**Background**

Our plastics plant is refitting its heated-tool welding machines with its own automation team. Each welding station needs a pneumatic cylinder clamp module: a guided moving jaw that presses the plastic part against the machine's fixed jaw. We will build about 20 a year.

**Goals**

- Stroke 60 mm, speed up to 200 mm/s.
- Piston thrust 1,178 N at 6 bar, with at least 1,060 N reaching work on the thrust line.
- Work and nest together up to 220 mm wide, 105 mm high, 40 mm deep and 5 kg.
- Small work may lie 105 mm to either side of the thrust line, or 45 mm below it. At 6 bar this must neither jam nor damage the module.
- The pressed face and the upper face of the work must not be marked.
- Work stays clamped if air or power fails, and can be freed by hand without either.
- A 24 V signal shows "clamped" for parts that vary by ±2 mm. It is off with the jaw open, or closed on nothing.
- At a stop, a closing jaw stands within 10 mm.

**Constraints**

- Mounting: two M10 bolts, parallel to the stroke, 80 mm apart. The thrust line lies level with them, 116 mm outside the nearer one.
- Envelope with the jaw back: 400 mm along the bolt line, 160 mm high, 220 mm along the stroke, without spare hose.
- Mass up to 10 kg, for one fitter to lift.
- Air at 6 bar, 10 at most (1,960 N), through 6 mm hose. The machine's valve shuts both lines at a stop; its throttles set the speed.
- Our nests need 5 mm holes 210 mm apart, in rows 11 and 26 mm ahead of the pressing face.
- Indoors and dry. The machine guards the pinch points.
- Wearing parts in stock from more than one maker.
- Cost aim: €750 each, assembled.

# The design

### What the clamp has to bear

A 50 mm piston gives π/4 × 50² × 0.6 MPa = 1,178 N. At 10 bar it gives 1,960 N. A 40 mm piston would give only 754 N at 6 bar.

Three cases size the structure:
- 1,960 N on the thrust line
- 1,178 N at 105 mm to the side: 124 N·m
- 1,178 N at 45 mm below: 53 N·m

The side case governs the guides. The moving mass is about 3.9 kg, plus 5 kg of work. It arrives with ½ × 8.9 × 0.2² = 0.18 J, which the cylinder's elastic cushions (1 J) absorb.

### Choosing who guides the jaw

| Choice | Option | At the brief's limits | Result |
|---|---|---|---|
| Drive | Toggle | Its dead point suits one thickness; parts vary by ±2 mm | Out |
| Drive | Cylinder with built-in guide | Fixing patterns differ between makers, and a worn guide takes the whole unit with it | Out |
| Drive | ISO 21287 cylinder, separate guides | Each wears and is replaced alone | Chosen |
| Guides | Ball bushes, 20 × 32 × 45 | At 110 mm centres the seat reaches the cylinder's pocket, leaving no wall | Out |
| Guides | Lined plain bushes, 20 × 23 × 30 | 4.5 mm of wall remains, and they cost less | Chosen |
| Jaw | Milled from solid steel | A 250 × 140 × 50 block weighs 13.7 kg before cutting | Out |
| Jaw | Folded 5 mm sheet | Two bends, no tooling | Chosen |

### One bar carries everything

A steel bar reaches from the machine bolts past the thrust line. It is 30 mm thick, so each bush is supported over its whole length. The cylinder's front sits 15 mm deep in the bar's rear face, which saves that much depth. A 66 mm square recess centres it with 0.25 mm of play to each side.

Clamping pulls the cylinder away from the bar, so its four M8 screws carry 1,960 / 4 = 490 N each. At 15 N·m each has about 9 kN of preload.

With work on the far side, the pocket's floor at these screws sees at most 1,178 × (105 + 23) = 151 N·m. Its net section of 47 × 15 mm then has 86 MPa, a quarter of S355's 345 MPa yield. The arm needs less height than the head, 55 mm against 75, and the step saves 0.6 kg.

### Off-centre work and the guide rods

The tray stands on two 20 mm rods. For work 105 mm to one side, the nearer rod takes an estimated 88 N·m:
- Rod: 88,000 / 760 mm³ = 116 MPa at the section with the screw hole.
- Bush: peak pressure 6 × 88,000 / (20 × 30²) = 29 MPa.
- Root: the 6 mm seat only locates the rod. An M8 class 12.9 screw at 35 N·m pulls it onto the seat's floor with about 19 kN once settled. The rod would tip at 19 kN × 9 mm = 171 N·m.

Friction takes its share. With a coefficient of 0.1 and the bushes bearing at their ends, the work gets 1 / (1 + 2 × 0.1 × e / 30) of the thrust: 77% at 45 mm and 59% at 105 mm. The tray does not lock, because the piston pushes midway between the rods.

### Keeping side load out of the cylinder

A rigid joint would make the piston rod fight the guides. A turned sleeve is therefore clamped to the piston rod, and the tray's centre socket floats on it by 0.75 mm to each side and 0.3 mm lengthwise. The greased collar bears on 107 mm², so 1,960 N gives 18 MPa.

### A pocket that does not mark the part

A 4 mm rubber pad on an aluminium plate presses the work. Openings in the pad could print on soft parts. It has only four, for the jaw screws, and they start 110.5 mm from the middle, outside work 220 mm wide. The cylinder screws need none, since the jaw comes off before a key goes to them. An acetal liner covers the upper flange. Brass insert heads level with its face could mark the work, so they lie 1 mm deep. Between liner and lower flange 119 mm stays free, and the liner ends 47 mm ahead of the pad. The lower flange is bare and has the nest holes. Both flanges also stiffen the web: 1,178 N acting 50 mm beyond a rod gives 9 MPa, against 101 MPa in a flat 5 mm plate. Local bending at the sockets comes on top and is not worked out yet.

### Holding, stopping and reporting

A pilot-operated check valve on the rear port traps the clamping air. Its 0.16 bar opening pressure costs 31 N, which leaves 1,147 N before friction. Return air opens it. A hand-pressed bleed pin vents the trapped air straight out, with the valve still shut.

At a stop the machine's valve shuts both lines. It must not vent them, since the trapped air would then drive the tray closed. I expect 6 mm of travel while the valve switches (200 mm/s for 0.03 s) and 2 mm in the air's spring.

The fixed jaw is set so that work stops the tray at 50 of the 60 mm. One magnetic switch sits there and is on within about 3 mm. An empty jaw passes it briefly, so the controller accepts the signal after 0.5 s.

### Twenty a year: cut, fold, turn, mill

| Piece | Material | Process and what it asks |
|---|---|---|
| Bar | S355, zinc | Milled in two set-ups, top and one end drilled in two more; bores masked in plating |
| Channel | S235, zinc | Laser, two bends; inner radius 5 |
| Three sockets | S235, zinc | Turned, welded in; seats cut afterwards in one set-up, so heat does not misalign them |
| Coupling sleeve | C45, zinc | Turned |
| Guide rods | Hardened shaft steel | Turned, flats milled, ground to f7 |
| Stop screws | 42CrMo4, zinc | Turned from hexagon bar |
| Backing plate, number plate | Aluminium 5052-H32 | Laser |
| Jaw pad | NBR | Cut from sheet, glued |
| Side liner | Acetal | Milled |

Bought: cylinder, bushes, check valve, push-in fittings, switch, brass inserts and fasteners.

### Lines, assembly and service

Every hose and the switch lead belong to the fixed side, so none flexes with the stroke. A Y connector feeds return air to the front port and to the check valve's pilot.

1. Press in the bushes. Screw the elbow into the front port before the cylinder goes in, since no spanner gets round it beside the bar.
2. Fit the cylinder.
3. Put the coupling sleeve into the centre socket from behind. Slide the tray's rods into the bushes and push the tray home. Only then tighten the guide screws, so that the bushes line up the rods.
4. Fit the coupling screw, the stop screws, the jaw and the liner.
5. Add switch, valve and hoses.

To change the cylinder, first shut off the air, press the bleed pin and then vent the hoses, keeping clear of the tray. Take off the liner, the jaw plate and the coupling screw. A key then reaches the four cylinder screws through openings in the web.

### Check against the brief

| Target | Verdict |
|---|---|
| 60 mm, 200 mm/s | Stroke met; speed to be tested with the machine's throttles |
| 1,178 N at 6 bar | Met with 6 bar in the cylinder; missed with 6 bar at the hose: 1,147 N after the check valve. The plant has still to be asked for 6.16 bar there |
| 1,060 N at the work | To be tested; about 1,065 N expected, almost no margin. Friction may take 87 N, and must first be worked out with 5 kg in the tray |
| 1,960 N at 10 bar | Met on the thrust line; 34 MPa in the arm at the nearer bolt, a tenth of its yield |
| Off-centre work | To be tested; no jamming by calculation, but the guide screws' fatigue life is unproven and must be calculated, as must the web and welds at the sockets |
| Work size | Met: 240 × 119 × 47 mm under the liner, for 220 × 105 × 40; the fixed jaw must fit between liner and lower flange |
| 5 kg | Met; the work adds 49 N × 126 mm = 6.2 N·m on the guides at full reach, 1 MPa in each bush of about 140 allowed |
| No marks | To be tested; rubber and acetal meet the two faces, but small work 105 mm to the side can reach a screw opening in the pad, which may print on soft parts. The openings need flush rubber plugs, not in the model yet |
| Holds, frees by hand | To be tested for leaks |
| Signal | To be tested; ±3 mm expected, with the 0.5 s delay |
| Stop within 10 mm | To be tested; 8 mm expected |
| Mounting, nest holes, hose | Met: 11 mm holes for the M10 bolts, 116 and 196 mm from the thrust line, level with it; 5 mm holes 210 mm apart, 11 and 26 mm ahead of the pad; 6 mm fittings |
| Envelope | Met: 347 × 144 × 198 mm, within 400 × 160 × 220 |
| 10 kg | Met: 8.39 kg |
| Dry, indoors | Met with zinc plating and oiled guide rods; these have no wipers, so dust shortens bush life, and a dusty station needs wipers added |
| Stock wearing parts | Met for cylinder and bushes; missed for pad, liner and guide rods, which are made to drawing. Before release the plant must accept a finished spare set of these three in its own store, at added cost, or they must be redesigned around stock parts |
| €750 | Not costed; plain bushes and the folded tray serve it, but only quotes can settle it |

Two weaknesses matter most in use. Clamping force falls to 59% at 105 mm to the side, so small work belongs near the middle. Drawn in, the web comes within 17 mm of the bar and the guide sockets within 3 mm, so the machine's guard is essential. The model still has the pad, liner and guide rods that are made to drawing.

design.py (build123d, millimetres) builds the pieces and their assembly, and ends with product, the parts list, where each made piece names the folder of its shop programs. Its other words: bodies: what moves as one, the first standing still; joins: how the copies of a body hold; joints: a tree, each at 0 in the pose drawn; after: joints that move first; holds_by: the pair that keeps a setting, or hand, or load; stops: copies that meet at the end of a range; springs: their two ends; cables: drawn only; order: each copy with the way it comes from, and how far; show: about six seconds of the product at work; stands: false if it is held, hung or bolted down; mounted: what a wall, door or bench holds; part_of: the larger machine; in_place: wound, tied or threaded where it sits; carries: the load of its use; yearly: how many are made in a year; spec: the ratings, loads, sizes and flows of such a product; drives: what moves each axis; tools: tool points with their payload. Part 1 of 2:

FILE: design.py
"""Pneumatic clamp module: a compact cylinder on a cantilever bar pushes a lined tray along two guide rods.

x runs along the bar, y along the stroke toward the work, z up. The tray is drawn fully out, its web on y = 0.
"""
import math

from build123d import *


LOW = (Align.CENTER, Align.CENTER, Align.MIN)
HIGH = (Align.CENTER, Align.CENTER, Align.MAX)
LEAD_IN, SMALL_LEAD_IN = 0.5, 0.3  # chamfers at bores, spigots and shaft ends
M5, M5_CLEAR, M8, M8_CLEAR, M10, M10_CLEAR = 5, 5.5, 8, 9, 10, 11
M5_PITCH, M8_PITCH, M10_PITCH = 0.8, 1.25, 1.5
M5_CORE, M8_CORE, M10_CORE = 4.2, 6.8, 8.5
M8_HEAD_BORE, M8_HEAD_DEPTH = 14, 8.5  # for ISO 4762 heads
M10_WASHER_D, M10_WASHER_BORE, M10_WASHER = 20, 10.5, 2  # ISO 7089
G18, G18_PITCH = 9.73, 0.907  # ISO 228 G1/8

# Cylinder, ISO 21287, bore 50
STROKE = 60
CLAMPS_AT = 50  # the host's jaw is set so that the work stops the tray here, with stroke in hand
CYL_BORE, CYL_SIDE, CYL_LENGTH, CYL_CORNER = 50, 65.5, 105, 4
CYL_SCREWS = 46.5  # square of the four M8 fixings
COVER = 14.5
BARREL = CYL_LENGTH - 2 * COVER
SLOT_AT, SLOT_MOUTH, SLOT_WIDTH, SLOT_LIP, SLOT_DEPTH = 11.5, 5.2, 6.4, 1.5, 6  # T-slots for 8 mm switches
PORT_ASIDE, PORT_FROM_END, PORT_DEPTH = 8, 8.2, 7.5
DUCT_D, DUCT_AT, DUCT_MOUTH_D = 4.5, 16, 4  # from each port into its chamber
CENTRING_D, CENTRING_DEPTH = 12, 3.5  # a cone in the rear face
SCOOP_WIDTH, SCOOP = 34, 4  # bevel on the rear cover, behind its port
COVER_SPIGOT, COVER_SPIGOT_BORE = 1.5, 45
COVER_SEAL_D, COVER_SEAL_CORD, COVER_SEAL_DEPTH, COVER_SEAL_WIDTH = 52.6, 1.5, 1.2, 2
COLLAR_HEAD_D, COLLAR_HEAD, COLLAR_D, COLLAR_SHANK, COLLAR_SUNK = 13, 4, 10, 22, 3
COLLAR_KEY, COLLAR_THREAD = 8.2, 18
ROD_D, ROD_FLATS, ROD_PROUD, ROD_THREAD = 16, 13, 8, 16
ROD_NECK = 12  # in the piston
PISTON, CUSHION, CUSHION_D, CUSHION_BORE, CUSHION_SEAT = 12, 2, 28, 19, 1.5
PISTON_D, PISTON_LAND = 49.4, 0.8
MAGNET = (0.8, 3, 42, 49)  # ring on the piston: place, width, bore, outside
SQUEEZE = 0.5  # the lips of piston and rod seal are drawn free, this far into what they press on
PISTON_SEAL = (4.6, 3.2, 43, CYL_BORE + 2 * SQUEEZE)
GUIDE_BAND = (8.6, 2.6, 47, CYL_BORE - 0.06)
ROD_SEAL_D, ROD_SEAL, ROD_SEAL_LIP, ROD_BUSH_D, ROD_BUSH = 22, 4, 1, 18, 8
SWITCH_LENGTH, SWITCH_SCREW_AT, SWITCH_SCREW_D, SWITCH_SCREW = 30, 22, 3, 5
SWITCH_AT = COVER + CUSHION + CLAMPS_AT + MAGNET[0] + MAGNET[1] / 2  # its middle, from the rear face: over the magnet while work is clamped
CLIP_LENGTH, CLIP_BEHIND = 8, 12  # holds the lead in the slot behind the switch

# Bar
BAR_THICK, HEAD_HIGH, ARM_HIGH = 30, 75, 55
BAR_LEFT, BAR_STEP, BAR_RIGHT = -78, 87, 222
BAR_CORNER, BAR_EDGE = 1.5, 1
BAR_ROOT = 4.5  # left by an 8 mm cutter
BAR_TOP = [(BAR_LEFT, HEAD_HIGH / 2, BAR_CORNER), (BAR_STEP, HEAD_HIGH / 2, BAR_CORNER), (BAR_STEP, ARM_HIGH / 2, BAR_ROOT), (BAR_RIGHT, ARM_HIGH / 2, BAR_CORNER)]
BAR_BOTTOM = [(x, -y, radius) for x, y, radius in BAR_TOP]
BAR_OUTLINE = BAR_BOTTOM[:1] + BAR_TOP + BAR_BOTTOM[:0:-1]  # corners and their radii, clockwise
POCKET_WIDTH, POCKET_DEPTH = 78, 14
CYL_SEAT, CYL_SEAT_PLAY = 1, 0.25  # a recess in the pocket's floor centres and clocks the cylinder
CYL_SEAT_SIDE, CYL_SEAT_CORNER = CYL_SIDE + 2 * CYL_SEAT_PLAY, CYL_CORNER + CYL_SEAT_PLAY
HOST_HOLES = (116, 196)  # for the host's two M10 bolts
ROD_WAY = 32  # lets the centre socket into the bar
GUIDE_SPAN = 110
BUSH_D, BUSH_LENGTH = 23, BAR_THICK  # H7 seat of an ISO 3547 bush, which is pressed flush and uses the bar's whole thickness
BUSH_LEAD, BUSH_LEAD_ANGLE = 1, 30
PLATE_LENGTH, PLATE_WIDTH, PLATE_THICK, PLATE_CORNER, PLATE_AT = 30, 8, 1, 0.5, (-59, 18.5)  # number plate: along the bar, and from its tray side
PIN_D, PIN_SPAN, PIN_LENGTH, PIN_CLEAR, PIN_HOLE_DEPTH = 2.5, 21, 6, 2.8, 7  # ISO 8746
PIN_OVER = 2.7  # over the ridges beside its grooves
EARTH_AT = (30, 24)  # M5 bonding screw in the left end: above the middle, and from the tray side
EARTH_THREAD, EARTH_DRILL, WASHER = 9, 12, 1.2

# Tray
TRAY_LENGTH, TRAY_HIGH, FLANGE, SHEET, BEND_R, FLANGE_CORNER = 250, 140, 50, 5, 5, 5
KEY_HOLE = 16  # a key reaches the cylinder's screws through these
JAW_SCREWS = (232, 60)  # their openings in the pad lie outside work 220 wide
TOOLING_SPAN, TOOLING_ROWS, TOOLING_D = 210, (25, 40), 5
LINER_SCREW_SPAN, LINER_SCREW_AT = 90, 28
JAW_HIGH, JAW_CORNER, BACKING, PAD = 120, 1, 5, 4
PAD_SCREW_HOLE = 11
JAW_FACE = SHEET + BACKING + PAD
LOW_WORK = 40  # height of the lowest work, lying on the lower flange
TRAY_DEPTH = 47  # from the pad's face to the liner's edge
LINER_LENGTH = 240
LINER_GAP = 1  # to the pad
LINER_WIDTH = TRAY_DEPTH - LINER_GAP
LINER_Y = JAW_FACE + LINER_GAP + LINER_WIDTH / 2
LINER_THICK = 11  # leaves 119 over the lower flange
INSERT_SUNK = 1  # keeps the brass off the work
INSERT_LENGTH = LINER_THICK - INSERT_SUNK
INSERT_D, INSERT_HEAD_D, INSERT_HEAD, INSERT_HEAD_BORE = 8, 11, 1.2, 11.5  # M5 inserts from below: the head carries the liner, the end bears on the flange
INSERT_KNURL_D, INSERT_KNURL, INSERT_TEETH = 8.4, 6, 18
SPIGOT_D, SPIGOT_HOLE = 26, 26.3  # the sockets' pilots in the web
SOCKET_D, GUIDE_SOCKET, CENTRE_SOCKET, NOSE_D, NOSE = 30, 14, 20, 19, 4  # the nose is the coupling sleeve's collar
COUPLING_D, COUPLING_BORE, COUPLING_WALL = 13.5, 10.2, 11  # the sleeve's shank, and the wall of the centre socket that it passes
COUPLING_FLOAT, COUPLING_END_PLAY = 0.75, 0.3  # to each side and along the rod, with the rod screw tight
COUPLING_HOLE, COUPLING_SHANK = COUPLING_D + 2 * COUPLING_FLOAT, COUPLING_WALL + COUPLING_END_PLAY
COUPLING_ROOM, COUPLING_ROOM_DEPTH = M10_WASHER_D + 2 * COUPLING_FLOAT + 0.5, SHEET + CENTRE_SOCKET - COUPLING_WALL  # for washer and screw head
GUIDE_SEAT = 6  # depth of the rod's H7 seat; both seats and the centre socket's face are cut after welding, in one set-up
WELD_LEG, WELD_RIPPLES, WELD_RIPPLE = 3.5, 30, 0.25
GUIDE_D, GUIDE_PLAY, GUIDE_LENGTH = 20, 0.04, 108  # f7, at its low end
GUIDE_THREAD, GUIDE_DRILL = 19, 24  # in both ends
GUIDE_FLATS, GUIDE_FLAT_LENGTH = 17, 8  # for a spanner, on the end that never enters the bush
STOP_FLATS, STOP_HEAD = 22, 12
STOP_CROWN_D, STOP_CROWN_ANGLE = 21, 30  # chamfer over the hexagon's corners
STOP_STUD, STOP_RELIEF, STOP_RELIEF_D = 16, 2.65, 7.7  # M10
STOP_TURN = (-12, -6)

# Places along the stroke
AXIS_Z = TRAY_HIGH / 2
ROD_END_Y = -CENTRE_SOCKET - NOSE
CYL_FRONT_Y = ROD_END_Y - STROKE - ROD_PROUD
CYL_REAR_Y = CYL_FRONT_Y - CYL_LENGTH
BAR_FRONT_Y = CYL_FRONT_Y + BAR_THICK - POCKET_DEPTH - CYL_SEAT
GUIDE_END_Y = GUIDE_SEAT - GUIDE_SOCKET
COUPLING_END_Y = COUPLING_SHANK - CENTRE_SOCKET
PISTON_AT = COVER + CUSHION + STROKE  # its rear face, from the cylinder's
ROD_LENGTH = CYL_LENGTH + ROD_PROUD + STROKE - PISTON_AT

# Air fittings, all for 6 x 4 tube
TUBE_D, TUBE_BORE, TUBE_IN = 6, 4, 12  # TUBE_IN: how deep a tube goes into a fitting's body
RING_D, RING, RING_SLEEVE_D, RING_SLEEVE, RING_BARB = 11.2, 3, 7.6, 4, 0.4
STUD = 7  # length of a G1/8 thread
STUD_SEAL, G18_SEAL_D, M5_SEAL_D = 1, 12, 8  # a nylon ring under each stud's shoulder
SWIVEL_D, SWIVEL = 6, 3
ELBOW_D, ELBOW_FLATS, ELBOW_HEX, ELBOW_HIGH, ELBOW_REACH, ELBOW_TURN = 11.5, 12, 3, 9.5, 14.5, -57
VALVE_D, VALVE_HIGH, VALVE_TURN, VALVE_FLATS = 14, 32, 16, 14
VALVE_NECK_D, VALVE_HEX = 12, (13, 23)
VALVE_BACK, VALVE_FRONT, VALVE_CAP, VALVE_CAP_FLATS = -6.5, 20, 9, 13
BRANCH_AT, BRANCH_FLATS, BRANCH_REACH = 9, 13, 14
VALVE_BAND, VALVE_BAND_DEPTH = (15.5, 3.5), 0.3  # a waist behind the cap: place and width
VALVE_ROOM, VALVE_SEAT, VALVE_SEAT_D, VALVE_RIM_D, VALVE_RIM, VALVE_PILOT = 9, 4, 5, 6, 0.5, 11.5
VALVE_LIFT, VALVE_PLAY = 1.5, 0.1
POPPET_D, POPPET, POPPET_NECK_D, POPPET_WINGS, POPPET_WING = 7, 1.2, 3.5, 4, 0.7  # its wings guide it in the seat
POPPET_SEAL, POPPET_SQUEEZE = 1, 0.15  # the trapped air presses it this far onto the seat's rim
STEM_D, STEM_GAP, PILOT_PISTON = 2.4, 0.5, 4  # the pilot piston is a piece apart, and stands clear of the shut poppet
SPOOL_CORD, SPOOL_GROOVE_D, SPOOL_GROOVE = 1.5, 6.6, 2.2  # its O-ring, squeezed by a fifth
VALVE_PLUG, PLUG_DISH_D, PLUG_DISH = 2.5, 7, 1
BLEED_D, BLEED_FLAT, BLEED_HEAD_D, BLEED_HEAD, BLEED_TAIL = 3, 0.5, 5.5, 0.8, 1
BLEED_CORD, BLEED_SEAL = 1, 0.8  # its O-ring, free and squeezed
VALVE_SPRING_D, VALVE_SPRING_WIRE = 4.5, 0.25  # 4 working coils, 7 long when free: 0.11 N/mm, and 0.3 N on the shut poppet
CAP_SPIGOT_D, CAP_SPIGOT, CAP_BORE = 11.5, 2.5, 7
FITTING_D, FITTING = 11.5, 12
PILOT_D, PILOT_HEX, PILOT_FLATS, PILOT_HIGH, PILOT_REACH, PILOT_STUD, PILOT_BORE, PILOT_RISE = 10.5, 2.5, 9, 7.5, 14, 5, 2.5, 8
Y_D, Y_SPAN, Y_LEGS, Y_LENGTH, Y_EYE, Y_EYE_AT = 10.6, 11.5, 16, 29, 3.2, 10
Y_AT, Y_DOWN, Y_ACROSS = (40, -150, 123), (24, -11, -12), (7, 7, 6)
JUMPER_HANDLE = 0.38  # of the span; it keeps the short tubes' bends over three diameters
LEAD_D, TIE_SPAN = 3, 9

# Spare lengths of tube and lead, wound into oval coils: centre, half axes, radius of the strands round the bundle, turns, lean
COIL_TURN = 28
TUBE_COIL = ((80, -125, 19), 45, 35, 6.1, 6, -10)
LEAD_COIL = ((217, -86, 6), 51, 44, 3.1, 6, 0)
TAPE = 0.4
TUBE_TAPE, LOOP_TAPE, LEAD_TAPE = (20, 17), (17, 15), (11, 17)  # bore and width


def square(side):
    return [(x * side / 2, y * side / 2) for x, y in ((-1, -1), (1, -1), (1, 1), (-1, 1))]


def rim(part, radius, z):
    """The full circles of that radius at that height."""
    return part.edges().filter_by(GeomType.CIRCLE).filter_by(lambda e: e.is_closed and abs(e.radius - radius) < 0.01 and abs(e.arc_center.Z - z) < 0.01)


def sleeve(outside, bore, length):
    with BuildPart() as part:
        with BuildSketch():
            Circle(outside / 2)
            Circle(bore / 2, mode=Mode.SUBTRACT)
        extrude(amount=length)
    return part.part


# ---------------------------------------------------------------- made pieces

def make_bar():
    """The tray's side lies on z = 0, the cylinder's on top; y is up in the machine."""
    with BuildPart() as bar:
        with BuildSketch() as outline:
            Polygon(*[(x, y) for x, y, _ in reversed(BAR_OUTLINE)], align=None)
            for x, y, radius in BAR_OUTLINE:
                fillet(outline.vertices().sort_by_distance((x, y, 0))[0], radius)
        extrude(amount=BAR_THICK)
        with Locations((0, 0, BAR_THICK)):  # the cylinder's pocket
            Box(POCKET_WIDTH, 2 * HEAD_HIGH, POCKET_DEPTH, align=HIGH, mode=Mode.SUBTRACT)
        chamfer(bar.edges().group_by(Axis.Z)[0] + bar.edges().group_by(Axis.Z)[-1], BAR_EDGE)
        with BuildSketch(Plane.XY.offset(BAR_THICK - POCKET_DEPTH)):
            RectangleRounded(CYL_SEAT_SIDE, CYL_SEAT_SIDE, CYL_SEAT_CORNER)
        extrude(amount=-CYL_SEAT, mode=Mode.SUBTRACT)
        chamfer(bar.edges(Select.LAST).group_by(Axis.Z)[-1], SMALL_LEAD_IN)
        with Locations(Plane.XY.rotated((180, 0, 0))):
            Hole(ROD_WAY / 2)
            with GridLocations(CYL_SCREWS, CYL_SCREWS, 2, 2):  # ISO 21287 pattern
                CounterBoreHole(M8_CLEAR / 2, M8_HEAD_BORE / 2, M8_HEAD_DEPTH)
            with GridLocations(GUIDE_SPAN, 0, 2, 1):
                Hole(BUSH_D / 2)
            with Locations(*[(x, 0) for x in HOST_HOLES]):
                Hole(M10_CLEAR / 2)
        chamfer(rim(bar, ROD_WAY / 2, 0) + rim(bar, BUSH_D / 2, BAR_THICK) + rim(bar, M10_CLEAR / 2, 0) + rim(bar, M10_CLEAR / 2, BAR_THICK), LEAD_IN)
        with GridLocations(GUIDE_SPAN, 0, 2, 1):
            Cone(BUSH_D / 2 + BUSH_LEAD * math.tan(math.radians(BUSH_LEAD_ANGLE)), BUSH_D / 2, BUSH_LEAD, align=LOW, mode=Mode.SUBTRACT)
        with Locations(Location((PLATE_AT[0], HEAD_HIGH / 2, PLATE_AT[1]), (-90, 0, 0))):
            with GridLocations(PIN_SPAN, 0, 2, 1):
                Hole(PIN_D / 2, PIN_HOLE_DEPTH)
        with Locations(Location((BAR_LEFT, *EARTH_AT), (0, -90, 0))):
            Hole(M5_CORE / 2, EARTH_DRILL)
            Hole(M5 / 2, EARTH_THREAD)
    return bar.part


def make_number_plate():
    with BuildPart() as plate:
        with BuildSketch():
            RectangleRounded(PLATE_LENGTH, PLATE_WIDTH, PLATE_CORNER)
            with GridLocations(PIN_SPAN, 0, 2, 1):
                Circle(PIN_CLEAR / 2, mode=Mode.SUBTRACT)
        extrude(amount=PLATE_THICK)
    return plate.part


def make_channel():
    """The web's outer face lies on z = 0 and the flanges stand up."""
    half = TRAY_HIGH / 2
    with BuildPart() as channel:
        with BuildSketch(Plane.YZ) as section:
            Polygon((-half, 0), (half, 0), (half, FLANGE), (half - SHEET, FLANGE), (half - SHEET, SHEET), (SHEET - half, SHEET), (SHEET - half, FLANGE), (-half, FLANGE), align=None)
            fillet(section.vertices().group_by(Axis.Y)[1], BEND_R)
            fillet(section.vertices().group_by(Axis.Y)[0], BEND_R + SHEET)
        extrude(amount=TRAY_LENGTH / 2, both=True)
        fillet(channel.edges().filter_by(Axis.Y).group_by(Axis.Z)[-1], FLANGE_CORNER)
        with BuildSketch():
            with GridLocations(GUIDE_SPAN / 2, 0, 3, 1):
                Circle(SPIGOT_HOLE / 2)
            with GridLocations(CYL_SCREWS, CYL_SCREWS, 2, 2):
                Circle(KEY_HOLE / 2)
            with GridLocations(*JAW_SCREWS, 2, 2):  # tapped
                Circle(M5 / 2)
        extrude(amount=SHEET, mode=Mode.SUBTRACT)
        with BuildSketch(Plane.XZ):  # both flanges are alike, so the liner fits either
            with Locations(*[(0, row) for row in TOOLING_ROWS]):
                with GridLocations(TOOLING_SPAN, 0, 2, 1):
                    Circle(TOOLING_D / 2)
            with Locations((0, LINER_SCREW_AT)):
                with GridLocations(LINER_SCREW_SPAN, 0, 2, 1):
                    Circle(M5_CLEAR / 2)
        extrude(amount=half, both=True, mode=Mode.SUBTRACT)
    return channel.part


def make_guide_socket():
    """The shoulder bears on the web at z = 0, and the spigot ends flush with its inner face."""
    with BuildPart() as socket:
        Cylinder(SOCKET_D / 2, GUIDE_SOCKET, align=LOW)
        Cylinder(SPIGOT_D / 2, SHEET, align=HIGH)
        with Locations((0, 0, GUIDE_SOCKET)):
            CounterBoreHole(M8_CLEAR / 2, GUIDE_D / 2, GUIDE_SEAT)
        with Locations((0, 0, -SHEET)):  # buries the screw's head
            Cylinder(M8_HEAD_BORE / 2, M8_HEAD_DEPTH, align=LOW, mode=Mode.SUBTRACT)
        chamfer(rim(socket, SOCKET_D / 2, GUIDE_SOCKET) + rim(socket, GUIDE_D / 2, GUIDE_SOCKET) + rim(socket, SPIGOT_D / 2, -SHEET), LEAD_IN)
    return socket.part


def make_centre_socket():
    """As the guide socket; its end wall floats between the coupling sleeve's collar and the rod screw's washer."""
    with BuildPart() as socket:
        Cylinder(SOCKET_D / 2, CENTRE_SOCKET, align=LOW)
        Cylinder(SPIGOT_D / 2, SHEET, align=HIGH)
        with Locations(Location((0, 0, -SHEET), (180, 0, 0))):
            CounterBoreHole(COUPLING_HOLE / 2, COUPLING_ROOM / 2, COUPLING_ROOM_DEPTH)
        chamfer(rim(socket, SOCKET_D / 2, CENTRE_SOCKET) + rim(socket, SPIGOT_D / 2, -SHEET), LEAD_IN)
    return socket.part


def make_coupling_sleeve():
    """The rod screw clamps it to the piston rod, and not to the tray. The collar's greased face, on z = 0, pushes the centre socket."""
    with BuildPart() as coupling:
        Cylinder(NOSE_D / 2, NOSE, align=LOW)
        Cylinder(COUPLING_D / 2, COUPLING_SHANK, align=HIGH)
        Hole(COUPLING_BORE / 2)
        chamfer(rim(coupling, NOSE_D / 2, NOSE), LEAD_IN)
        chamfer(rim(coupling, COUPLING_D / 2, -COUPLING_SHANK), SMALL_LEAD_IN)
    return coupling.part


def make_guide_rod():
    """The M8 end, on z = 0, stands in the socket; the M10 end has the flats and takes the stop screw."""
    radius = (GUIDE_D - GUIDE_PLAY) / 2
    with BuildPart() as rod:
        Cylinder(radius, GUIDE_LENGTH, align=LOW)
        chamfer(rod.edges().filter_by(GeomType.CIRCLE), 2 * LEAD_IN)
        with Locations(Location((0, 0, 0), (180, 0, 0))):
            CounterBoreHole(M8_CORE / 2, M8 / 2, GUIDE_THREAD, GUIDE_DRILL)
        with Locations((0, 0, GUIDE_LENGTH)):
            CounterBoreHole(M10_CORE / 2, M10 / 2, GUIDE_THREAD, GUIDE_DRILL)
            with GridLocations(GUIDE_FLATS + GUIDE_D, 0, 2, 1):
                Box(GUIDE_D, GUIDE_D, GUIDE_FLAT_LENGTH, align=HIGH, mode=Mode.SUBTRACT)
    return rod.part


def make_stop_screw():
    """The head stands on z = 0, the M10 stud points down."""
    with BuildPart() as screw:
        with BuildSketch():
            RegularPolygon(STOP_FLATS / 2, 6, major_radius=False)
        extrude(amount=STOP_HEAD)
        with BuildSketch(Plane.XZ):
            crown, fall = STOP_CROWN_D / 2, math.tan(math.radians(STOP_CROWN_ANGLE))
            Polygon((crown, STOP_HEAD), (2 * crown, STOP_HEAD - crown * fall), (2 * crown, STOP_HEAD), align=None)
        revolve(axis=Axis.Z, mode=Mode.SUBTRACT)
        Cylinder(STOP_RELIEF_D / 2, STOP_RELIEF, align=HIGH)
        with Locations((0, 0, -STOP_RELIEF)):
            Cylinder(M10 / 2, STOP_STUD - STOP_RELIEF, align=HIGH)
        chamfer(rim(screw, M10 / 2, -STOP_STUD), 2 * LEAD_IN)
    return screw.part


def jaw_sheet(thickness, screw_hole):
    with BuildPart() as sheet:
        with BuildSketch():
            RectangleRounded(TRAY_LENGTH, JAW_HIGH, JAW_CORNER)
            with GridLocations(*JAW_SCREWS, 2, 2):
                Circle(screw_hole / 2, mode=Mode.SUBTRACT)
        extrude(amount=thickness)
    return sheet.part


def make_backing_plate():
    return jaw_sheet(BACKING, M5_CLEAR)


def make_jaw_pad():
    """The screws' heads lie in its holes, below the face that meets the work."""
    return jaw_sheet(PAD, PAD_SCREW_HOLE)


LINER_HOLE_Y = LINER_SCREW_AT - LINER_Y


def make_side_liner():
    with BuildPart() as liner:
        with BuildSketch():
            RectangleRounded(LINER_LENGTH, LINER_WIDTH, JAW_CORNER)
        extrude(amount=LINER_THICK)
        with Locations(Location((0, LINER_HOLE_Y, 0), (180, 0, 0))):
            with GridLocations(LINER_SCREW_SPAN, 0, 2, 1):
                CounterBoreHole(INSERT_D / 2, INSERT_HEAD_BORE / 2, INSERT_HEAD + INSERT_SUNK)
    return liner.part


def make_weld_bead():
    """The TIG fillet round a socket, as laid: each dab of filler leaves a ripple."""
    foot = SOCKET_D / 2
    with BuildPart() as bead:
        for height, out in ((0, WELD_LEG), (WELD_LEG * 0.6, WELD_LEG * 0.6), (WELD_LEG, 2 * WELD_RIPPLE)):
            with BuildSketch(Plane.XY.offset(height)):
                with BuildLine():
                    toes = [at.position for at in PolarLocations(foot + out - WELD_RIPPLE, WELD_RIPPLES)]
                    for start, end in zip(toes, toes[1:] + toes[:1]):
                        ThreePointArc(start, (start + end).normalized() * (foot + out), end)
                make_face()
        loft()
        Hole(foot)
    return bead.part


# ---------------------------------------------------------------- the cylinder, bought complete
# Its rod runs along z and its ports face -y.

def cylinder_section():
    with BuildSketch() as section:
        RectangleRounded(CYL_SIDE, CYL_SIDE, CYL_CORNER)
        with PolarLocations(CYL_SIDE / 2, 3, angular_range=270):
            with GridLocations(0, 2 * SLOT_AT, 1, 2):
                Rectangle(2 * SLOT_LIP, SLOT_MOUTH, mode=Mode.SUBTRACT)
                with Locations((-(SLOT_DEPTH + SLOT_LIP) / 2, 0)):
                    Rectangle(SLOT_DEPTH - SLOT_LIP, SLOT_WIDTH, mode=Mode.SUBTRACT)
        with GridLocations(CYL_SCREWS, CYL_SCREWS, 2, 2):
            Circle(COLLAR_D / 2, mode=Mode.SUBTRACT)
    return section.sketch


def make_cylinder_barrel():
    with BuildPart() as barrel:
        extrude(cylinder_section(), amount=BARREL)
        Cylinder(CYL_BORE / 2, BARREL, align=LOW, mode=Mode.SUBTRACT)
    return barrel.part


def cylinder_cover():
    """The outer face lies on z = 0, the spigot stands on the inner one."""
    with BuildPart() as cover:
        extrude(cylinder_section(), amount=COVER)
        with BuildSketch(Plane.XY.offset(COVER)):
            Circle(CYL_BORE / 2)
            Circle(COVER_SPIGOT_BORE / 2, mode=Mode.SUBTRACT)
        extrude(amount=COVER_SPIGOT)
        with BuildSketch(Plane.XY.offset(COVER)):
            Circle((COVER_SEAL_D + COVER_SEAL_WIDTH) / 2)
            Circle((COVER_SEAL_D - COVER_SEAL_WIDTH) / 2, mode=Mode.SUBTRACT)
        extrude(amount=-COVER_SEAL_DEPTH, mode=Mode.SUBTRACT)
        with GridLocations(CYL_SCREWS, CYL_SCREWS, 2, 2):
            Cylinder(COLLAR_HEAD_D / 2, COLLAR_HEAD, align=LOW, mode=Mode.SUBTRACT)
        with Locations(Location((PORT_ASIDE, -CYL_SIDE / 2, PORT_FROM_END), (90, 0, 0))):
            Hole(G18 / 2, PORT_DEPTH)
            Hole(DUCT_D / 2, CYL_SIDE / 2 - DUCT_AT + DUCT_D / 2)
        with Locations((PORT_ASIDE, -DUCT_AT, PORT_FROM_END)):
            Cylinder(DUCT_MOUTH_D / 2, COVER, align=LOW, mode=Mode.SUBTRACT)
    return cover.part


SUNK_CORNERS = square(CYL_SCREWS)[1::2]


def make_cylinder_rear_cover():
    with BuildPart() as cover:
        add(cylinder_cover())
        Cone(CENTRING_D / 2, 1, CENTRING_DEPTH, align=LOW, mode=Mode.SUBTRACT)
        with Locations(*SUNK_CORNERS):
            Cylinder(COLLAR_HEAD_D / 2, COLLAR_HEAD + COLLAR_SUNK, align=LOW, mode=Mode.SUBTRACT)
        with BuildSketch(Plane.YZ):
            Polygon((-CYL_SIDE / 2, 0), (2 * SCOOP - CYL_SIDE / 2, 0), (-CYL_SIDE / 2, SCOOP / 2), align=None)
        extrude(amount=SCOOP_WIDTH / 2, both=True, mode=Mode.SUBTRACT)
    return cover.part


def make_cylinder_front_cover():
    with BuildPart() as cover:
        add(cylinder_cover())
        Cylinder(ROD_D / 2 + 0.3, COVER, align=LOW, mode=Mode.SUBTRACT)
        Cylinder(ROD_BUSH_D / 2, ROD_SEAL_LIP + ROD_SEAL + ROD_BUSH, align=LOW, mode=Mode.SUBTRACT)
        with Locations((0, 0, ROD_SEAL_LIP)):
            Cylinder(ROD_SEAL_D / 2, ROD_SEAL, align=LOW, mode=Mode.SUBTRACT)
    return cover.part


def make_collar_screw():
    """Holds a cover to the barrel, and has the M8 fixing thread inside. The head's top lies on z = 0."""
    with BuildPart() as screw:
        Cylinder(COLLAR_HEAD_D / 2, COLLAR_HEAD, align=LOW)
        Cylinder(COLLAR_D / 2, COLLAR_HEAD + COLLAR_SHANK, align=LOW)
        chamfer(rim(screw, COLLAR_HEAD_D / 2, 0), LEAD_IN)
        with BuildSketch():
            RegularPolygon(COLLAR_KEY / 2, 6, major_radius=False)
        extrude(amount=COLLAR_HEAD / 2, mode=Mode.SUBTRACT)
        Cylinder(M8 / 2, COLLAR_THREAD, align=LOW, mode=Mode.SUBTRACT)
        Cylinder(M8_CORE / 2, COLLAR_HEAD + COLLAR_SHANK, align=LOW, mode=Mode.SUBTRACT)
    return screw.part


def make_cover_seal():
    """An O-ring as it sits squeezed in its groove."""
    with BuildPart() as seal:
        with BuildSketch(Plane.XZ):
            with Locations((COVER_SEAL_D / 2, 0)):
                SlotOverall(COVER_SEAL_CORD + 0.2, COVER_SEAL_DEPTH)
        revolve(axis=Axis.Z)
    return seal.part


def make_rod_seal():
    """A U-cup, open to the chamber, with the wiper on its outer face."""
    inner, outer = ROD_D / 2 - SQUEEZE, ROD_SEAL_D / 2
    with BuildPart() as seal:
        with BuildSketch(Plane.XZ):
            Polygon((inner, 0), (outer, 0), (outer, ROD_SEAL), (outer - 0.8, ROD_SEAL), ((inner + outer) / 2, ROD_SEAL - 1), (inner + 0.8, ROD_SEAL), (inner, ROD_SEAL), align=None)
        revolve(axis=Axis.Z)
    return seal.part


def make_rod_bush():
    return sleeve(ROD_BUSH_D, ROD_D + 0.06, ROD_BUSH)


def make_piston():
    with BuildPart() as piston:
        add(sleeve(PISTON_D, ROD_NECK, PISTON))
        for at, width, bore, _ in (MAGNET, PISTON_SEAL, GUIDE_BAND):
            with Locations((0, 0, at)):
                add(sleeve(CYL_BORE, bore, width), mode=Mode.SUBTRACT)
        with Locations((0, 0, 0), (0, 0, PISTON - CUSHION_SEAT)):
            add(sleeve(CUSHION_D, CUSHION_BORE, CUSHION_SEAT), mode=Mode.SUBTRACT)
    return piston.part


def piston_ring(at, width, bore, outside):
    with BuildPart() as ring:
        with Locations((0, 0, at)):
            add(sleeve(outside, bore, width))
    return ring.part


def make_piston_magnet():
    return piston_ring(*MAGNET)


def make_piston_seal():
    with BuildPart() as seal:
        add(piston_ring(*PISTON_SEAL))
        chamfer(seal.edges().filter_by(GeomType.CIRCLE).group_by(SortBy.RADIUS)[-1], PISTON_LAND)
    return seal.part


def make_guide_band():
    return piston_ring(*GUIDE_BAND)


def make_cushion_ring():
    return sleeve(CUSHION_D, CUSHION_BORE, CUSHION + CUSHION_SEAT)


def make_piston_rod():
    with BuildPart() as rod:
        Cylinder(ROD_NECK / 2, PISTON, align=LOW)
        with Locations((0, 0, PISTON)):
            Cylinder(ROD_D / 2, ROD_LENGTH - PISTON, align=LOW)
        chamfer(rim(rod, ROD_D / 2, ROD_LENGTH), LEAD_IN)
        with Locations((0, 0, ROD_LENGTH)):
            with GridLocations(ROD_FLATS + ROD_D, 0, 2, 1):
                Box(ROD_D, ROD_D, ROD_PROUD - 1, align=HIGH, mode=Mode.SUBTRACT)
            Hole(M10 / 2, ROD_THREAD)
    return rod.part


def slot_section(play):
    """Fills a T-slot, its back on y = 0 at the slot's floor."""
    with BuildSketch() as section:
        Rectangle(SLOT_WIDTH - play, SLOT_DEPTH - SLOT_LIP, align=(Align.CENTER, Align.MIN))
        Rectangle(SLOT_MOUTH - play, SLOT_DEPTH, align=(Align.CENTER, Align.MIN))
    return section.sketch


def make_switch():
    """The lead leaves at z = 0."""
    with BuildPart() as switch:
        extrude(slot_section(0.2), amount=SWITCH_LENGTH)
        with Locations(Location((0, SLOT_DEPTH, SWITCH_SCREW_AT), (-90, 0, 0))):
            Hole(SWITCH_SCREW_D / 2)
    return switch.part


def make_lead_clip():
    """Straddles the lead, and its legs spring out against the slot's walls."""
    with BuildPart() as clip:
        extrude(slot_section(0), amount=CLIP_LENGTH)
        with BuildSketch():
            SlotCenterToCenter(SLOT_DEPTH, LEAD_D, rotation=90)
        extrude(amount=CLIP_LENGTH, mode=Mode.SUBTRACT)
    return clip.part


def make_switch_screw():
    """ISO 4026; its tip bears on the slot's floor and lifts the switch against the lips."""
    with BuildPart() as screw:
        Cylinder(SWITCH_SCREW_D / 2, SWITCH_SCREW, align=HIGH)
        chamfer(screw.edges().filter_by(GeomType.CIRCLE), 0.3)
        with BuildSketch():
            RegularPolygon(0.75, 6, major_radius=False)
        extrude(amount=-2, mode=Mode.SUBTRACT)
    return screw.part


# ---------------------------------------------------------------- other bought parts

def make_guide_bush():
    with BuildPart() as bush:
        add(sleeve(BUSH_D, GUIDE_D, BUSH_LENGTH))
        chamfer(bush.edges().filter_by(GeomType.CIRCLE), 0.3)
        with Locations((0, -BUSH_D / 2, 0)):  # the joint of the wrapped strip
            Box(0.3, BUSH_D, BUSH_LENGTH, align=LOW, mode=Mode.SUBTRACT)
    return bush.part


def make_cap_screw(d, length, head, key):
    """ISO 4762"""
    with BuildPart() as screw:
        Cylinder(head / 2, d, align=LOW)
        Cylinder(d / 2, length, align=HIGH)
        chamfer(rim(screw, head / 2, d) + rim(screw, d / 2, -length), 0.6)
        with BuildSketch(Plane.XY.offset(d)):
            RegularPolygon(key / 2, 6, major_radius=False)
        extrude(amount=-0.55 * d, mode=Mode.SUBTRACT)
    return screw.part


def make_button_screw(length):
    """ISO 7380 M5"""
    head, crown, key = 9.5, 2.75, 3
    with BuildPart() as screw:
        with BuildSketch(Plane.XZ):
            with BuildLine():
                Polyline((head / 2, 0.4), (head / 2, 0), (M5 / 2, 0), (M5 / 2, 0.6 - length), (M5 / 2 - 0.6, -length), (0, -length), (0, crown), (1.9, crown))
                RadiusArc((1.9, crown), (head / 2, 0.4), 5)
            make_face()
        revolve(axis=Axis.Z)
        with BuildSketch(Plane.XY.offset(crown)):
            RegularPolygon(key / 2, 6, major_radius=False)
        extrude(amount=-1.7, mode=Mode.SUBTRACT)
    return screw.part


def make_grooved_pin():
    """ISO 8746; the ridges beside its three grooves bite into the drilled hole."""
    head, crown, tip, ridge, groove = 4.4, 1.5, 0.75, 0.18, 0.5
    with BuildPart() as pin:
        with BuildSketch(Plane.XZ):
            with BuildLine():
                TangentArc((0, crown), (head / 2, 0), tangent=(1, 0))
                Polyline((head / 2, 0), (PIN_D / 2, 0), (PIN_D / 2, tip - PIN_LENGTH), (PIN_D / 2 - 0.3, -PIN_LENGTH), (0, -PIN_LENGTH), (0, crown))
            make_face()
        revolve(axis=Axis.Z)
        with BuildSketch():
            for side in (-17, 17):
                with PolarLocations(PIN_OVER / 2 - ridge, 3, start_angle=side):
                    Circle(ridge)
        extrude(amount=tip - PIN_LENGTH)
        with PolarLocations(PIN_D / 2, 3):
            Box(groove, groove, PIN_LENGTH, rotation=(0, 0, 45), align=HIGH, mode=Mode.SUBTRACT)
    return pin.part


def tube_socket():
    """The room in a push-in fitting for the tube and the release ring's sleeve, below its mouth at z = 0."""
    with BuildPart() as room:
        Cylinder(TUBE_D / 2, TUBE_IN, align=HIGH)
        Cylinder(RING_SLEEVE_D / 2, RING_SLEEVE, align=HIGH)
        with Locations((0, 0, -RING_SLEEVE)):
            Cylinder(RING_SLEEVE_D / 2 + RING_BARB, 1, align=LOW)
    return room.part


def make_release_ring():
    """Stands on a fitting's mouth."""
    with BuildPart() as ring:
        with Locations((0, 0, RING)):
            Cylinder(RING_D / 2, RING - 0.8, align=HIGH)
            fillet(ring.edges().filter_by(GeomType.CIRCLE), 0.6)
            Cylinder(RING_SLEEVE_D / 2, RING + RING_SLEEVE, align=HIGH)
        with Locations((0, 0, -RING_SLEEVE)):
            Cylinder(RING_SLEEVE_D / 2 + RING_BARB, 1, align=LOW)
        Hole(TUBE_D / 2 + 0.1)
    return ring.part


def make_stud_seal(outside, stud):
    return sleeve(outside, stud + 0.1, STUD_SEAL)


def make_rod_washer():
    """ISO 7089 M10"""
    return sleeve(M10_WASHER_D, M10_WASHER_BORE, M10_WASHER)


def make_earth_washer():
    """DIN 127 B M5, pressed flat"""
    outside, bore = 9.2, 5.1
    with BuildPart() as washer:
        add(sleeve(outside, bore, WASHER))
        with Locations(Location((outside / 2, 0, WASHER / 2), (30, 0, 0))):  # its split
            Box(bore, 0.3, 4 * WASHER, mode=Mode.SUBTRACT)
    return washer.part


def make_liner_insert():
    """The head lies on z = 0; the plain end leads into the hole, and the knurl behind it bites into the acetal."""
    tooth = (INSERT_KNURL_D - INSERT_D) / 2 + 0.1
    with BuildPart() as insert:
        Cylinder(INSERT_HEAD_D / 2, INSERT_HEAD, align=LOW)
        Cylinder(INSERT_D / 2, INSERT_LENGTH, align=LOW)
        with BuildSketch(Plane.XY.offset(INSERT_HEAD)):
            with PolarLocations(INSERT_KNURL_D / 2 - tooth, INSERT_TEETH):
                RegularPolygon(tooth, 4)
        extrude(amount=INSERT_KNURL)
        Hole(M5 / 2)
    return insert.part


def elbow_stud(thread, length, flats, hexagon, bore):
    with BuildPart() as stud:
        with BuildSketch():
            RegularPolygon(flats / 2, 6, major_radius=False)
        extrude(amount=hexagon)
        Cylinder(thread / 2, length, align=HIGH)
        chamfer(rim(stud, thread / 2, -length), LEAD_IN)
        Hole(bore / 2)
    return stud.part


def elbow_body(d, hexagon, high, reach, bore):
    """Swivels on its stud; the tube goes in from +x."""
    with BuildPart() as body:
        with BuildSketch(Plane.XY.offset(hexagon)):
            Circle(d / 2 - 0.5)
        extrude(amount=high - hexagon)
        with Locations(Location((reach, 0, high), (0, 90, 0))):
            with BuildPart(mode=Mode.PRIVATE) as barrel:
                Cylinder(d / 2, reach + d / 2, align=HIGH)
                fillet(barrel.edges().sort_by(Axis.Z)[0], d / 2 - 1.2)
                chamfer(barrel.edges().sort_by(Axis.Z)[-1], LEAD_IN)
            add(barrel.part)
            add(tube_socket(), mode=Mode.SUBTRACT)
            Hole(TUBE_BORE / 2, reach + bore / 2)
        Cylinder(bore / 2, high, align=LOW, mode=Mode.SUBTRACT)
    return body.part


def make_port_elbow_stud():
    with BuildPart() as stud:
        add(elbow_stud(G18, STUD, ELBOW_FLATS, ELBOW_HEX, TUBE_BORE))
        with Locations((0, 0, ELBOW_HEX)):  # the body swivels on this
            add(sleeve(SWIVEL_D, TUBE_BORE, SWIVEL))
    return stud.part


def make_port_elbow():
    with BuildPart() as body:
        add(elbow_body(ELBOW_D, ELBOW_HEX, ELBOW_HIGH, ELBOW_REACH, TUBE_BORE))
        with Locations((0, 0, ELBOW_HEX)):
            Cylinder(SWIVEL_D / 2, SWIVEL, align=LOW, mode=Mode.SUBTRACT)
    return body.part


def make_pilot_elbow():
    with BuildPart() as elbow:
        add(elbow_stud(M5, PILOT_STUD, PILOT_FLATS, PILOT_HEX, PILOT_BORE))
        add(elbow_body(PILOT_D, PILOT_HEX, PILOT_HIGH, PILOT_REACH, PILOT_BORE))
    return elbow.part


def make_straight_fitting():
    """A round body, tightened by a key inside."""
    with BuildPart() as fitting:
        Cylinder(FITTING_D / 2, FITTING, align=LOW)
        Cylinder(G18 / 2, STUD, align=HIGH)
        chamfer(rim(fitting, FITTING_D / 2, FITTING) + rim(fitting, G18 / 2, -STUD), LEAD_IN)
        with Locations((0, 0, FITTING / 2 - 1)):
            add(sleeve(FITTING_D, FITTING_D - 1, 1), mode=Mode.SUBTRACT)
        with Locations((0, 0, FITTING)):
            add(tube_socket(), mode=Mode.SUBTRACT)
        with BuildSketch():
            RegularPolygon(TUBE_BORE / 2, 6, major_radius=False)
        extrude(amount=-STUD, mode=Mode.SUBTRACT)
    return fitting.part


Y_MOUTHS = [Location((x, 0, 0), (180, 0, 0)) for x in (-Y_SPAN / 2, Y_SPAN / 2)] + [Location((0, 0, Y_LENGTH))]


def make_y_connector():
    """The twin mouths lie on z = 0, the single one at the top."""
    with BuildPart() as body:
        with GridLocations(Y_SPAN, 0, 2, 1):
            Cylinder(Y_D / 2, Y_LEGS + Y_D / 3, align=LOW)
        fillet(body.edges().group_by(Axis.Z)[-1], Y_D / 3)
        with Locations((0, 0, 2)):
            Box(Y_SPAN, Y_D / 2 + 1, Y_LEGS - 2, align=LOW)
        with Locations((0, 0, Y_LENGTH)):
            Cylinder(Y_D / 2 + 0.2, Y_LENGTH - TUBE_IN - 0.5, align=HIGH)
        with Locations(*Y_MOUTHS):
            add(tube_socket(), mode=Mode.SUBTRACT)
            Hole(TUBE_BORE / 2, Y_LENGTH / 2 + 1)
        with Locations((0, 0, Y_LENGTH / 2)):
            Box(Y_SPAN, TUBE_BORE - 0.5, TUBE_BORE - 0.5, mode=Mode.SUBTRACT)
        with Locations(Location((0, 0, Y_EYE_AT), (90, 0, 0))):
            Hole(Y_EYE / 2)
    return body.part


# The check valve stands on its seat at z = 0; bleed pin, poppet and spool lie in a row along y, and the supply comes in from +x.
# The supply acts on the whole 5 mm seat, so the poppet opens at 0.16 bar; the 9 mm pilot piston lifts it against 6 bar with about 3.
VALVE_AXIS = Plane((0, 0, VALVE_HIGH), x_dir=(1, 0, 0), z_dir=(0, 1, 0))
VALVE_BRANCH = Plane((BRANCH_REACH, BRANCH_AT, VALVE_HIGH), x_dir=(0, 1, 0), z_dir=(1, 0, 0))
# Places along its axis
BLEED_AT = VALVE_BACK + VALVE_PLUG
VALVE_SPRING_AT = BLEED_AT + BLEED_SEAL + BLEED_HEAD
VALVE_SPRING = VALVE_SEAT - POPPET_SEAL - POPPET - VALVE_SPRING_AT
SPOOL_AT = VALVE_FRONT - CAP_SPIGOT - PILOT_PISTON
SPOOL_TRAVEL = SPOOL_AT - VALVE_PILOT


def make_check_valve():
    with BuildPart() as valve:
        Cylinder(G18 / 2, STUD, align=HIGH)
        chamfer(rim(valve, G18 / 2, -STUD), LEAD_IN)
        Cylinder(VALVE_NECK_D / 2, VALVE_HIGH, align=LOW)
        with BuildSketch(Plane.XY.offset(VALVE_HEX[0])):
            RegularPolygon(VALVE_FLATS / 2, 6, major_radius=False)
        extrude(amount=VALVE_HEX[1] - VALVE_HEX[0])
        with BuildSketch(VALVE_AXIS.offset(VALVE_BACK)):
            Circle(VALVE_D / 2)
        extrude(amount=VALVE_FRONT - VALVE_BACK)
        with Locations(VALVE_AXIS.offset(VALVE_BAND[0])):
            add(sleeve(VALVE_D + 1, VALVE_D - 2 * VALVE_BAND_DEPTH, VALVE_BAND[1]), mode=Mode.SUBTRACT)
        with BuildSketch(VALVE_BRANCH):
            RegularPolygon(BRANCH_FLATS / 2, 6, major_radius=False)
        extrude(amount=-BRANCH_REACH)
        with Locations(VALVE_AXIS.offset(VALVE_SEAT - POPPET_SQUEEZE)):  # the poppet's room, open to the cylinder, and the seat's rim
            Cylinder(VALVE_ROOM / 2, VALVE_FRONT, align=HIGH, mode=Mode.SUBTRACT)
            add(sleeve(VALVE_ROOM, VALVE_RIM_D, VALVE_RIM), mode=Mode.SUBTRACT)
        with Locations(VALVE_AXIS.offset(VALVE_FRONT)):  # the pilot piston's bore, and the supply's room between it and the seat
            Hole(CAP_SPIGOT_D / 2, CAP_SPIGOT)
            Hole(VALVE_ROOM / 2, VALVE_FRONT - VALVE_PILOT)
            Hole(VALVE_SEAT_D / 2, VALVE_FRONT)
        with Locations(VALVE_BRANCH):
            Hole(G18 / 2, STUD)
            Hole(TUBE_BORE / 2, BRANCH_REACH)
        with Locations((0, 0, VALVE_HIGH)):
            Cylinder(VALVE_SEAT_D / 2, VALVE_HIGH + STUD, align=HIGH, mode=Mode.SUBTRACT)
    return valve.part


def make_valve_plug():
    """Its inner face, on z = 0, is the bleed pin's seat; the dish outside lets a fingertip press the pin."""
    with BuildPart() as plug:
        Cylinder(VALVE_ROOM / 2, VALVE_PLUG, align=HIGH)
        Hole((BLEED_D + VALVE_PLAY) / 2)
        with Locations((0, 0, -VALVE_PLUG)):
            Cone(PLUG_DISH_D / 2, PLUG_DISH_D / 2 - PLUG_DISH, PLUG_DISH, align=LOW, mode=Mode.SUBTRACT)
    return plug.part


def make_bleed_pin():
    """Pressed in, it lets the trapped air out along its flat. z = 0 is the plug's inner face."""
    with BuildPart() as pin:
        with Locations((0, 0, BLEED_SEAL)):
            Cylinder(BLEED_D / 2, BLEED_SEAL + VALVE_PLUG, align=HIGH)
            Cylinder(BLEED_HEAD_D / 2, BLEED_HEAD, align=LOW)
            Cylinder(POPPET_NECK_D / 2, BLEED_HEAD + BLEED_TAIL, align=LOW)
        with Locations((BLEED_D - BLEED_FLAT, 0, 0)):
            Box(BLEED_D, BLEED_D, VALVE_PLUG, align=HIGH, mode=Mode.SUBTRACT)
    return pin.part


def make_o_ring(bore, cord):
    """Drawn free, its middle plane on z = 0."""
    with BuildPart() as ring:
        Torus((bore + cord) / 2, cord / 2)
    return ring.part


def make_valve_poppet():
    """Its seal's face lies on z = 0. The tail centres the spring, and meets the bleed pin at full lift."""
    with BuildPart() as poppet:
        Cylinder(POPPET_NECK_D / 2, POPPET_SEAL + POPPET + VALVE_SPRING - BLEED_TAIL - VALVE_LIFT, align=HIGH)
        with Locations((0, 0, -POPPET_SEAL)):
            Cylinder(POPPET_D / 2, POPPET, align=HIGH)
        with BuildSketch():
            with PolarLocations(0, 3):
                Rectangle(VALVE_SEAT_D, POPPET_WING, align=(Align.MIN, Align.CENTER))
            Circle((VALVE_SEAT_D - VALVE_PLAY) / 2, mode=Mode.INTERSECT)
        extrude(amount=POPPET_WINGS)
    return poppet.part


def make_poppet_seal():
    return sleeve(POPPET_D, POPPET_NECK_D, POPPET_SEAL)


def make_valve_cap():
    """Closes the pilot piston's bore, and has the M5 pilot port."""
    with BuildPart() as cap:
        with BuildSketch(Plane.XY.offset(2)):
            RegularPolygon(VALVE_CAP_FLATS / 2, 6, major_radius=False)
        extrude(amount=VALVE_CAP - 2)
        Cylinder(VALVE_CAP_FLATS / 2 - 0.5, 2, align=LOW)
        with Locations((0, 0, VALVE_CAP)):
            CounterBoreHole(PILOT_BORE / 2, M5 / 2, PILOT_STUD)
        Cylinder(CAP_BORE / 2, 1, align=LOW, mode=Mode.SUBTRACT)
        with Locations((0, 0, -CAP_SPIGOT)):
            add(sleeve(CAP_SPIGOT_D, CAP_BORE, CAP_SPIGOT))
    return cap.part


def make_valve_spool():
    """The pilot piston, its back on z = 0, with the stem that pushes the poppet open."""
    with BuildPart() as spool:
        Cylinder((VALVE_ROOM - VALVE_PLAY) / 2, PILOT_PISTON, align=LOW)
        Cylinder(STEM_D / 2, SPOOL_AT - VALVE_SEAT - POPPET_WINGS - STEM_GAP, align=HIGH)
        with Locations((0, 0, (PILOT_PISTON - SPOOL_GROOVE) / 2)):
            add(sleeve(VALVE_ROOM, SPOOL_GROOVE_D, SPOOL_GROOVE), mode=Mode.SUBTRACT)
    return spool.part


def make_valve_spring():
    return sleeve(VALVE_SPRING_D, VALVE_SPRING_D - 2 * VALVE_SPRING_WIRE, VALVE_SPRING)


def make_tape(bore, width):
    return sleeve(bore + 2 * TAPE, bore, width)


def make_cable_tie():
    """Drawn round two tubes that lie side by side along x."""
    with BuildPart() as tie:
        with BuildSketch():
            SlotCenterToCenter(TIE_SPAN, TUBE_D + 2.2)
            SlotCenterToCenter(TIE_SPAN, TUBE_D + 0.2, mode=Mode.SUBTRACT)
        extrude(amount=1.25, both=True)
        with Locations((-(TIE_SPAN + TUBE_D) / 2 - 2.8, 0, 0)):
            Box(4.5, 5, 4.7)
            Box(1.4, 5, 3, mode=Mode.SUBTRACT)
    return tie.part


def make_marker(d):
    """A label strip on a clip, for a line of that diameter."""
    with BuildPart() as marker:
        with Locations((d / 2 + 2.5, 0, 0)):
            Box(1.5, 6, 26)
        with Locations((d / 2 + 1, 0, 0)):
            Box(2, 3, 3)
        Cylinder(d / 2 + 0.9, 3)
        Hole(d / 2 + 0.1)
    return marker.part


# ---------------------------------------------------------------- places

def ahead(x, y, up=0):
    """On the stroke's axis, with the piece's z toward the work."""
    return Location((x, y, AXIS_Z + up), (-90, 0, 0))


def astern(x, y, up=0):
    """On the stroke's axis, with the piece's z toward the cylinder."""
    return Location((x, y, AXIS_Z + up), (90, 0, 0))


def point(place, z=0):
    return (place * Pos(0, 0, z)).position


def way(place):
    return point(place, 1) - point(place)


GUIDES = (-GUIDE_SPAN / 2, GUIDE_SPAN / 2)
LINER_SCREWS = (-LINER_SCREW_SPAN / 2, LINER_SCREW_SPAN / 2)
CYL_TOP = AXIS_Z + CYL_SIDE / 2
REAR_COVER = ahead(0, CYL_REAR_Y)
FRONT_COVER = ahead(0, CYL_FRONT_Y) * Rot(0, 180, 0)
PISTON_PLACE = REAR_COVER * Pos(0, 0, PISTON_AT)
SWITCH = REAR_COVER * Pos(SLOT_AT, CYL_SIDE / 2 - SLOT_DEPTH, SWITCH_AT - SWITCH_LENGTH / 2)
EARTH = astern(0, BAR_FRONT_Y) * Location((BAR_LEFT, *EARTH_AT), (0, -90, 0))

NUMBER_PLATE = Pos(PLATE_AT[0], BAR_FRONT_Y - PLATE_AT[1], AXIS_Z + HEAD_HIGH / 2)
ELBOW = Location((-PORT_ASIDE, CYL_FRONT_Y - PORT_FROM_END, CYL_TOP + STUD_SEAL), (0, 0, ELBOW_TURN))
ELBOW_MOUTH = ELBOW * Location((ELBOW_REACH, 0, ELBOW_HIGH), (0, 90, 0))
VALVE = Location((PORT_ASIDE, CYL_REAR_Y + PORT_FROM_END, CYL_TOP + STUD_SEAL), (0, 0, VALVE_TURN))
SPOOL = VALVE * VALVE_AXIS.location
MAIN_FITTING = VALVE * VALVE_BRANCH.offset(STUD_SEAL).location
MAIN_MOUTH = MAIN_FITTING * Pos(0, 0, FITTING)
PILOT = SPOOL * Location((0, 0, VALVE_FRONT + VALVE_CAP + STUD_SEAL), (0, 0, -PILOT_RISE))
PILOT_MOUTH = PILOT * Location((PILOT_REACH, 0, PILOT_HIGH), (0, 90, 0))
Y_PLACE = Plane(Y_AT, x_dir=Vector(Y_DOWN).cross(Vector(Y_ACROSS)).cross(Vector(Y_DOWN)), z_dir=Y_DOWN).location
Y_FRONT, Y_PILOT, Y_SUPPLY = (Y_PLACE * mouth for mouth in Y_MOUTHS)


def jumper(first, second):
    """A short tube from the floor of one fitting's socket to that of another, built about the first mouth."""
    second = first.inverse() * second
    handle = JUMPER_HANDLE * (point(second, RING) - Vector(0, 0, RING)).length
    with BuildPart() as tube:
        with BuildLine() as path:
            Line((0, 0, -TUBE_IN), (0, 0, RING))
            Bezier((0, 0, RING), (0, 0, RING + handle), point(second, RING + handle), point(second, RING))
            Line(point(second, RING), point(second, -TUBE_IN))
        with BuildSketch(Plane.XY.offset(-TUBE_IN)):
            Circle(TUBE_D / 2)
            Circle(TUBE_BORE / 2, mode=Mode.SUBTRACT)
        sweep(path=path.wire())
    return tube.part


def make_front_tube():
    return jumper(ELBOW_MOUTH, Y_FRONT)


def make_pilot_tube():
    return jumper(PILOT_MOUTH, Y_PILOT)


def on_coil(coil, angle, strand=None):
    """A place on a coil's bundle, with z along it; with strand, on the strand that lies at that angle round the bundle."""
    centre, long, short, spread, _, lean = coil
    a = math.radians(angle)
    middle = Plane((long * math.cos(a), short * math.sin(a), 0), x_dir=(0, 0, 1), z_dir=(-long * math.sin(a), short * math.cos(a), 0))
    place = Location(centre, (lean, 0, COIL_TURN)) * middle.location
    return place if strand is None else place * Rot(0, 0, strand) * Pos(spread, 0, 0)


def wound(coil, start, end, strand):
    """Points along a coil from one angle to another; each turn lies beside the last."""
    return [point(on_coil(coil, a, strand + (a - start) / coil[4])) for a in range(start, end + 1, 15)]


def run(points, first):
    """A line on the frame through these points, which sets out in the given direction."""
    points = [Vector(p) for p in points]
    legs = [b - a for a, b in zip(points, points[1:])]
    ways = [Vector(first), *(a.normalized() * b.length + b.normalized() * a.length for a, b in zip(legs, legs[1:])), legs[-1]]
    return [["frame", [round(v, 2) for v in p], [round(v, 3) for v in w.normalized()]] for p, w in zip(points, ways)]


def across(centre, along, side=(0, 0, 1)):
    """A place with z along a line and x toward one side of it."""
    return Plane(centre, x_dir=Vector(along).cross(Vector(side)).cross(Vector(along)), z_dir=along).location


# Both tubes pass over and outside the right stop screw's way.
CLAMP_LINE = [point(MAIN_MOUTH, -TUBE_IN), point(MAIN_MOUTH, RING), (45, -169, 132), (55, -169, 125), (63, -171, 113), (68, -172, 95), (76, -177, 75), (83, -188, 64),
              (95, -201, 54), (111, -208, 34), (141, -198, 20), (152, -175, 22), (148, -160, 28), (136, -149, 33), (117, -147, 43), (98, -154, 54), (87, -173, 63), (90, -189, 66),
              (105, -203, 64), (133, -202, 53), (149, -189, 44), (152, -168, 37), (139, -149, 39), (118, -144, 50), (100, -153, 61), (89, -170, 71), (85, -187, 71), (81, -200, 66), (71, -215, 59)]
RELEASE_LINE = [point(Y_SUPPLY, -TUBE_IN), point(Y_SUPPLY, RING), (72, -165, 104), (81, -165, 85), (84, -160, 64), (93, -154, 46), (108, -148, 35), *wound(TUBE_COIL, -40, 2075, 40), (107, -152, 29)]
LEAD_EXIT = SWITCH * Pos(0, SLOT_DEPTH / 2, 0)
SWITCH_LEAD = [point(LEAD_EXIT), point(LEAD_EXIT, -CLIP_BEHIND), (11, -164, 35), (9, -168, 25), (9, -163, 13), (8, -148, 5), (11, -133, 3), (24, -126, 3), (40, -129, 3), (56, -128, 3), (100, -122, 2), (140, -117, 2), (166, -117, 2),
               *wound(LEAD_COIL, -160, 1850, 110), (212, -28, 6), (190, -15, 4), (165, 0, 2)]
TIE = across((67.5, -167.5, 106), (0.5, -0.3, -0.8), (5, 7, 0))
TUBE_TAPES = [on_coil(TUBE_COIL, angle) for angle in (-100, 60)]
LOOP_TAPES = [across((85, -186, 67), (0.2, -1, -0.2)), across((137, -150, 37), (-0.7, 0.5, 0.3))]
LEAD_TAPES = [on_coil(LEAD_COIL, angle) for angle in (-150, 39)]
TUBE_MARKER = across((78, -166, 94), (0.4, 0, -0.9), (1, 0.7, 0.5))
LEAD_MARKER = across((56, -128, 3), (1, 0.15, 0))

if __name__ == "__main__":
    m8_screw, collar_screw, ring = make_cap_screw(M8, 20, 13, 6), make_collar_screw(), make_release_ring()
    bush, guide_rod, stop_screw, guide_socket, bead = make_guide_bush(), make_guide_rod(), make_stop_screw(), make_guide_socket(), make_weld_bead()
    pin, jaw_screw, liner_screw, cover_seal, cushion = make_grooved_pin(), make_button_screw(10), make_button_screw(12), make_cover_seal(), make_cushion_ring()
    tube_tape, loop_tape, lead_tape = make_tape(*TUBE_TAPE), make_tape(*LOOP_TAPE), make_tape(*LEAD_TAPE)
    port_seal, insert = make_stud_seal(G18_SEAL_D, G18), make_liner_insert()
    assembly = Compound(children=[
        astern(0, BAR_FRONT_Y) * make_bar(),  # Bar-1
        *[astern(x, BAR_FRONT_Y) * Rot(0, 0, 90) * bush for x in GUIDES],  # Guide bush
        NUMBER_PLATE * make_number_plate(),  # Number plate-1
        *[NUMBER_PLATE * Pos(x, 0, PLATE_THICK) * pin for x in (-PIN_SPAN / 2, PIN_SPAN / 2)],  # Grooved pin
        REAR_COVER * Pos(0, 0, COVER) * make_cylinder_barrel(),  # Cylinder barrel-1
        REAR_COVER * make_cylinder_rear_cover(),  # Cylinder rear cover-1
        FRONT_COVER * make_cylinder_front_cover(),  # Cylinder front cover-1
        *[REAR_COVER * Pos(*at, COLLAR_SUNK * (at in SUNK_CORNERS)) * collar_screw for at in square(CYL_SCREWS)],  # Collar screw
        *[FRONT_COVER * Pos(*at) * collar_screw for at in square(CYL_SCREWS)],  # Collar screw
        *[cover * Pos(0, 0, COVER - COVER_SEAL_DEPTH / 2) * cover_seal for cover in (REAR_COVER, FRONT_COVER)],  # Cover seal
        FRONT_COVER * Pos(0, 0, ROD_SEAL_LIP) * make_rod_seal(),  # Rod seal-1
        FRONT_COVER * Pos(0, 0, ROD_SEAL_LIP + ROD_SEAL) * make_rod_bush(),  # Rod bush-1
        PISTON_PLACE * make_piston_rod(),  # Piston rod-1
        PISTON_PLACE * make_piston(),  # Piston-1
        PISTON_PLACE * make_piston_magnet(),  # Piston magnet-1
        PISTON_PLACE * make_piston_seal(),  # Piston seal-1
        PISTON_PLACE * make_guide_band(),  # Guide band-1
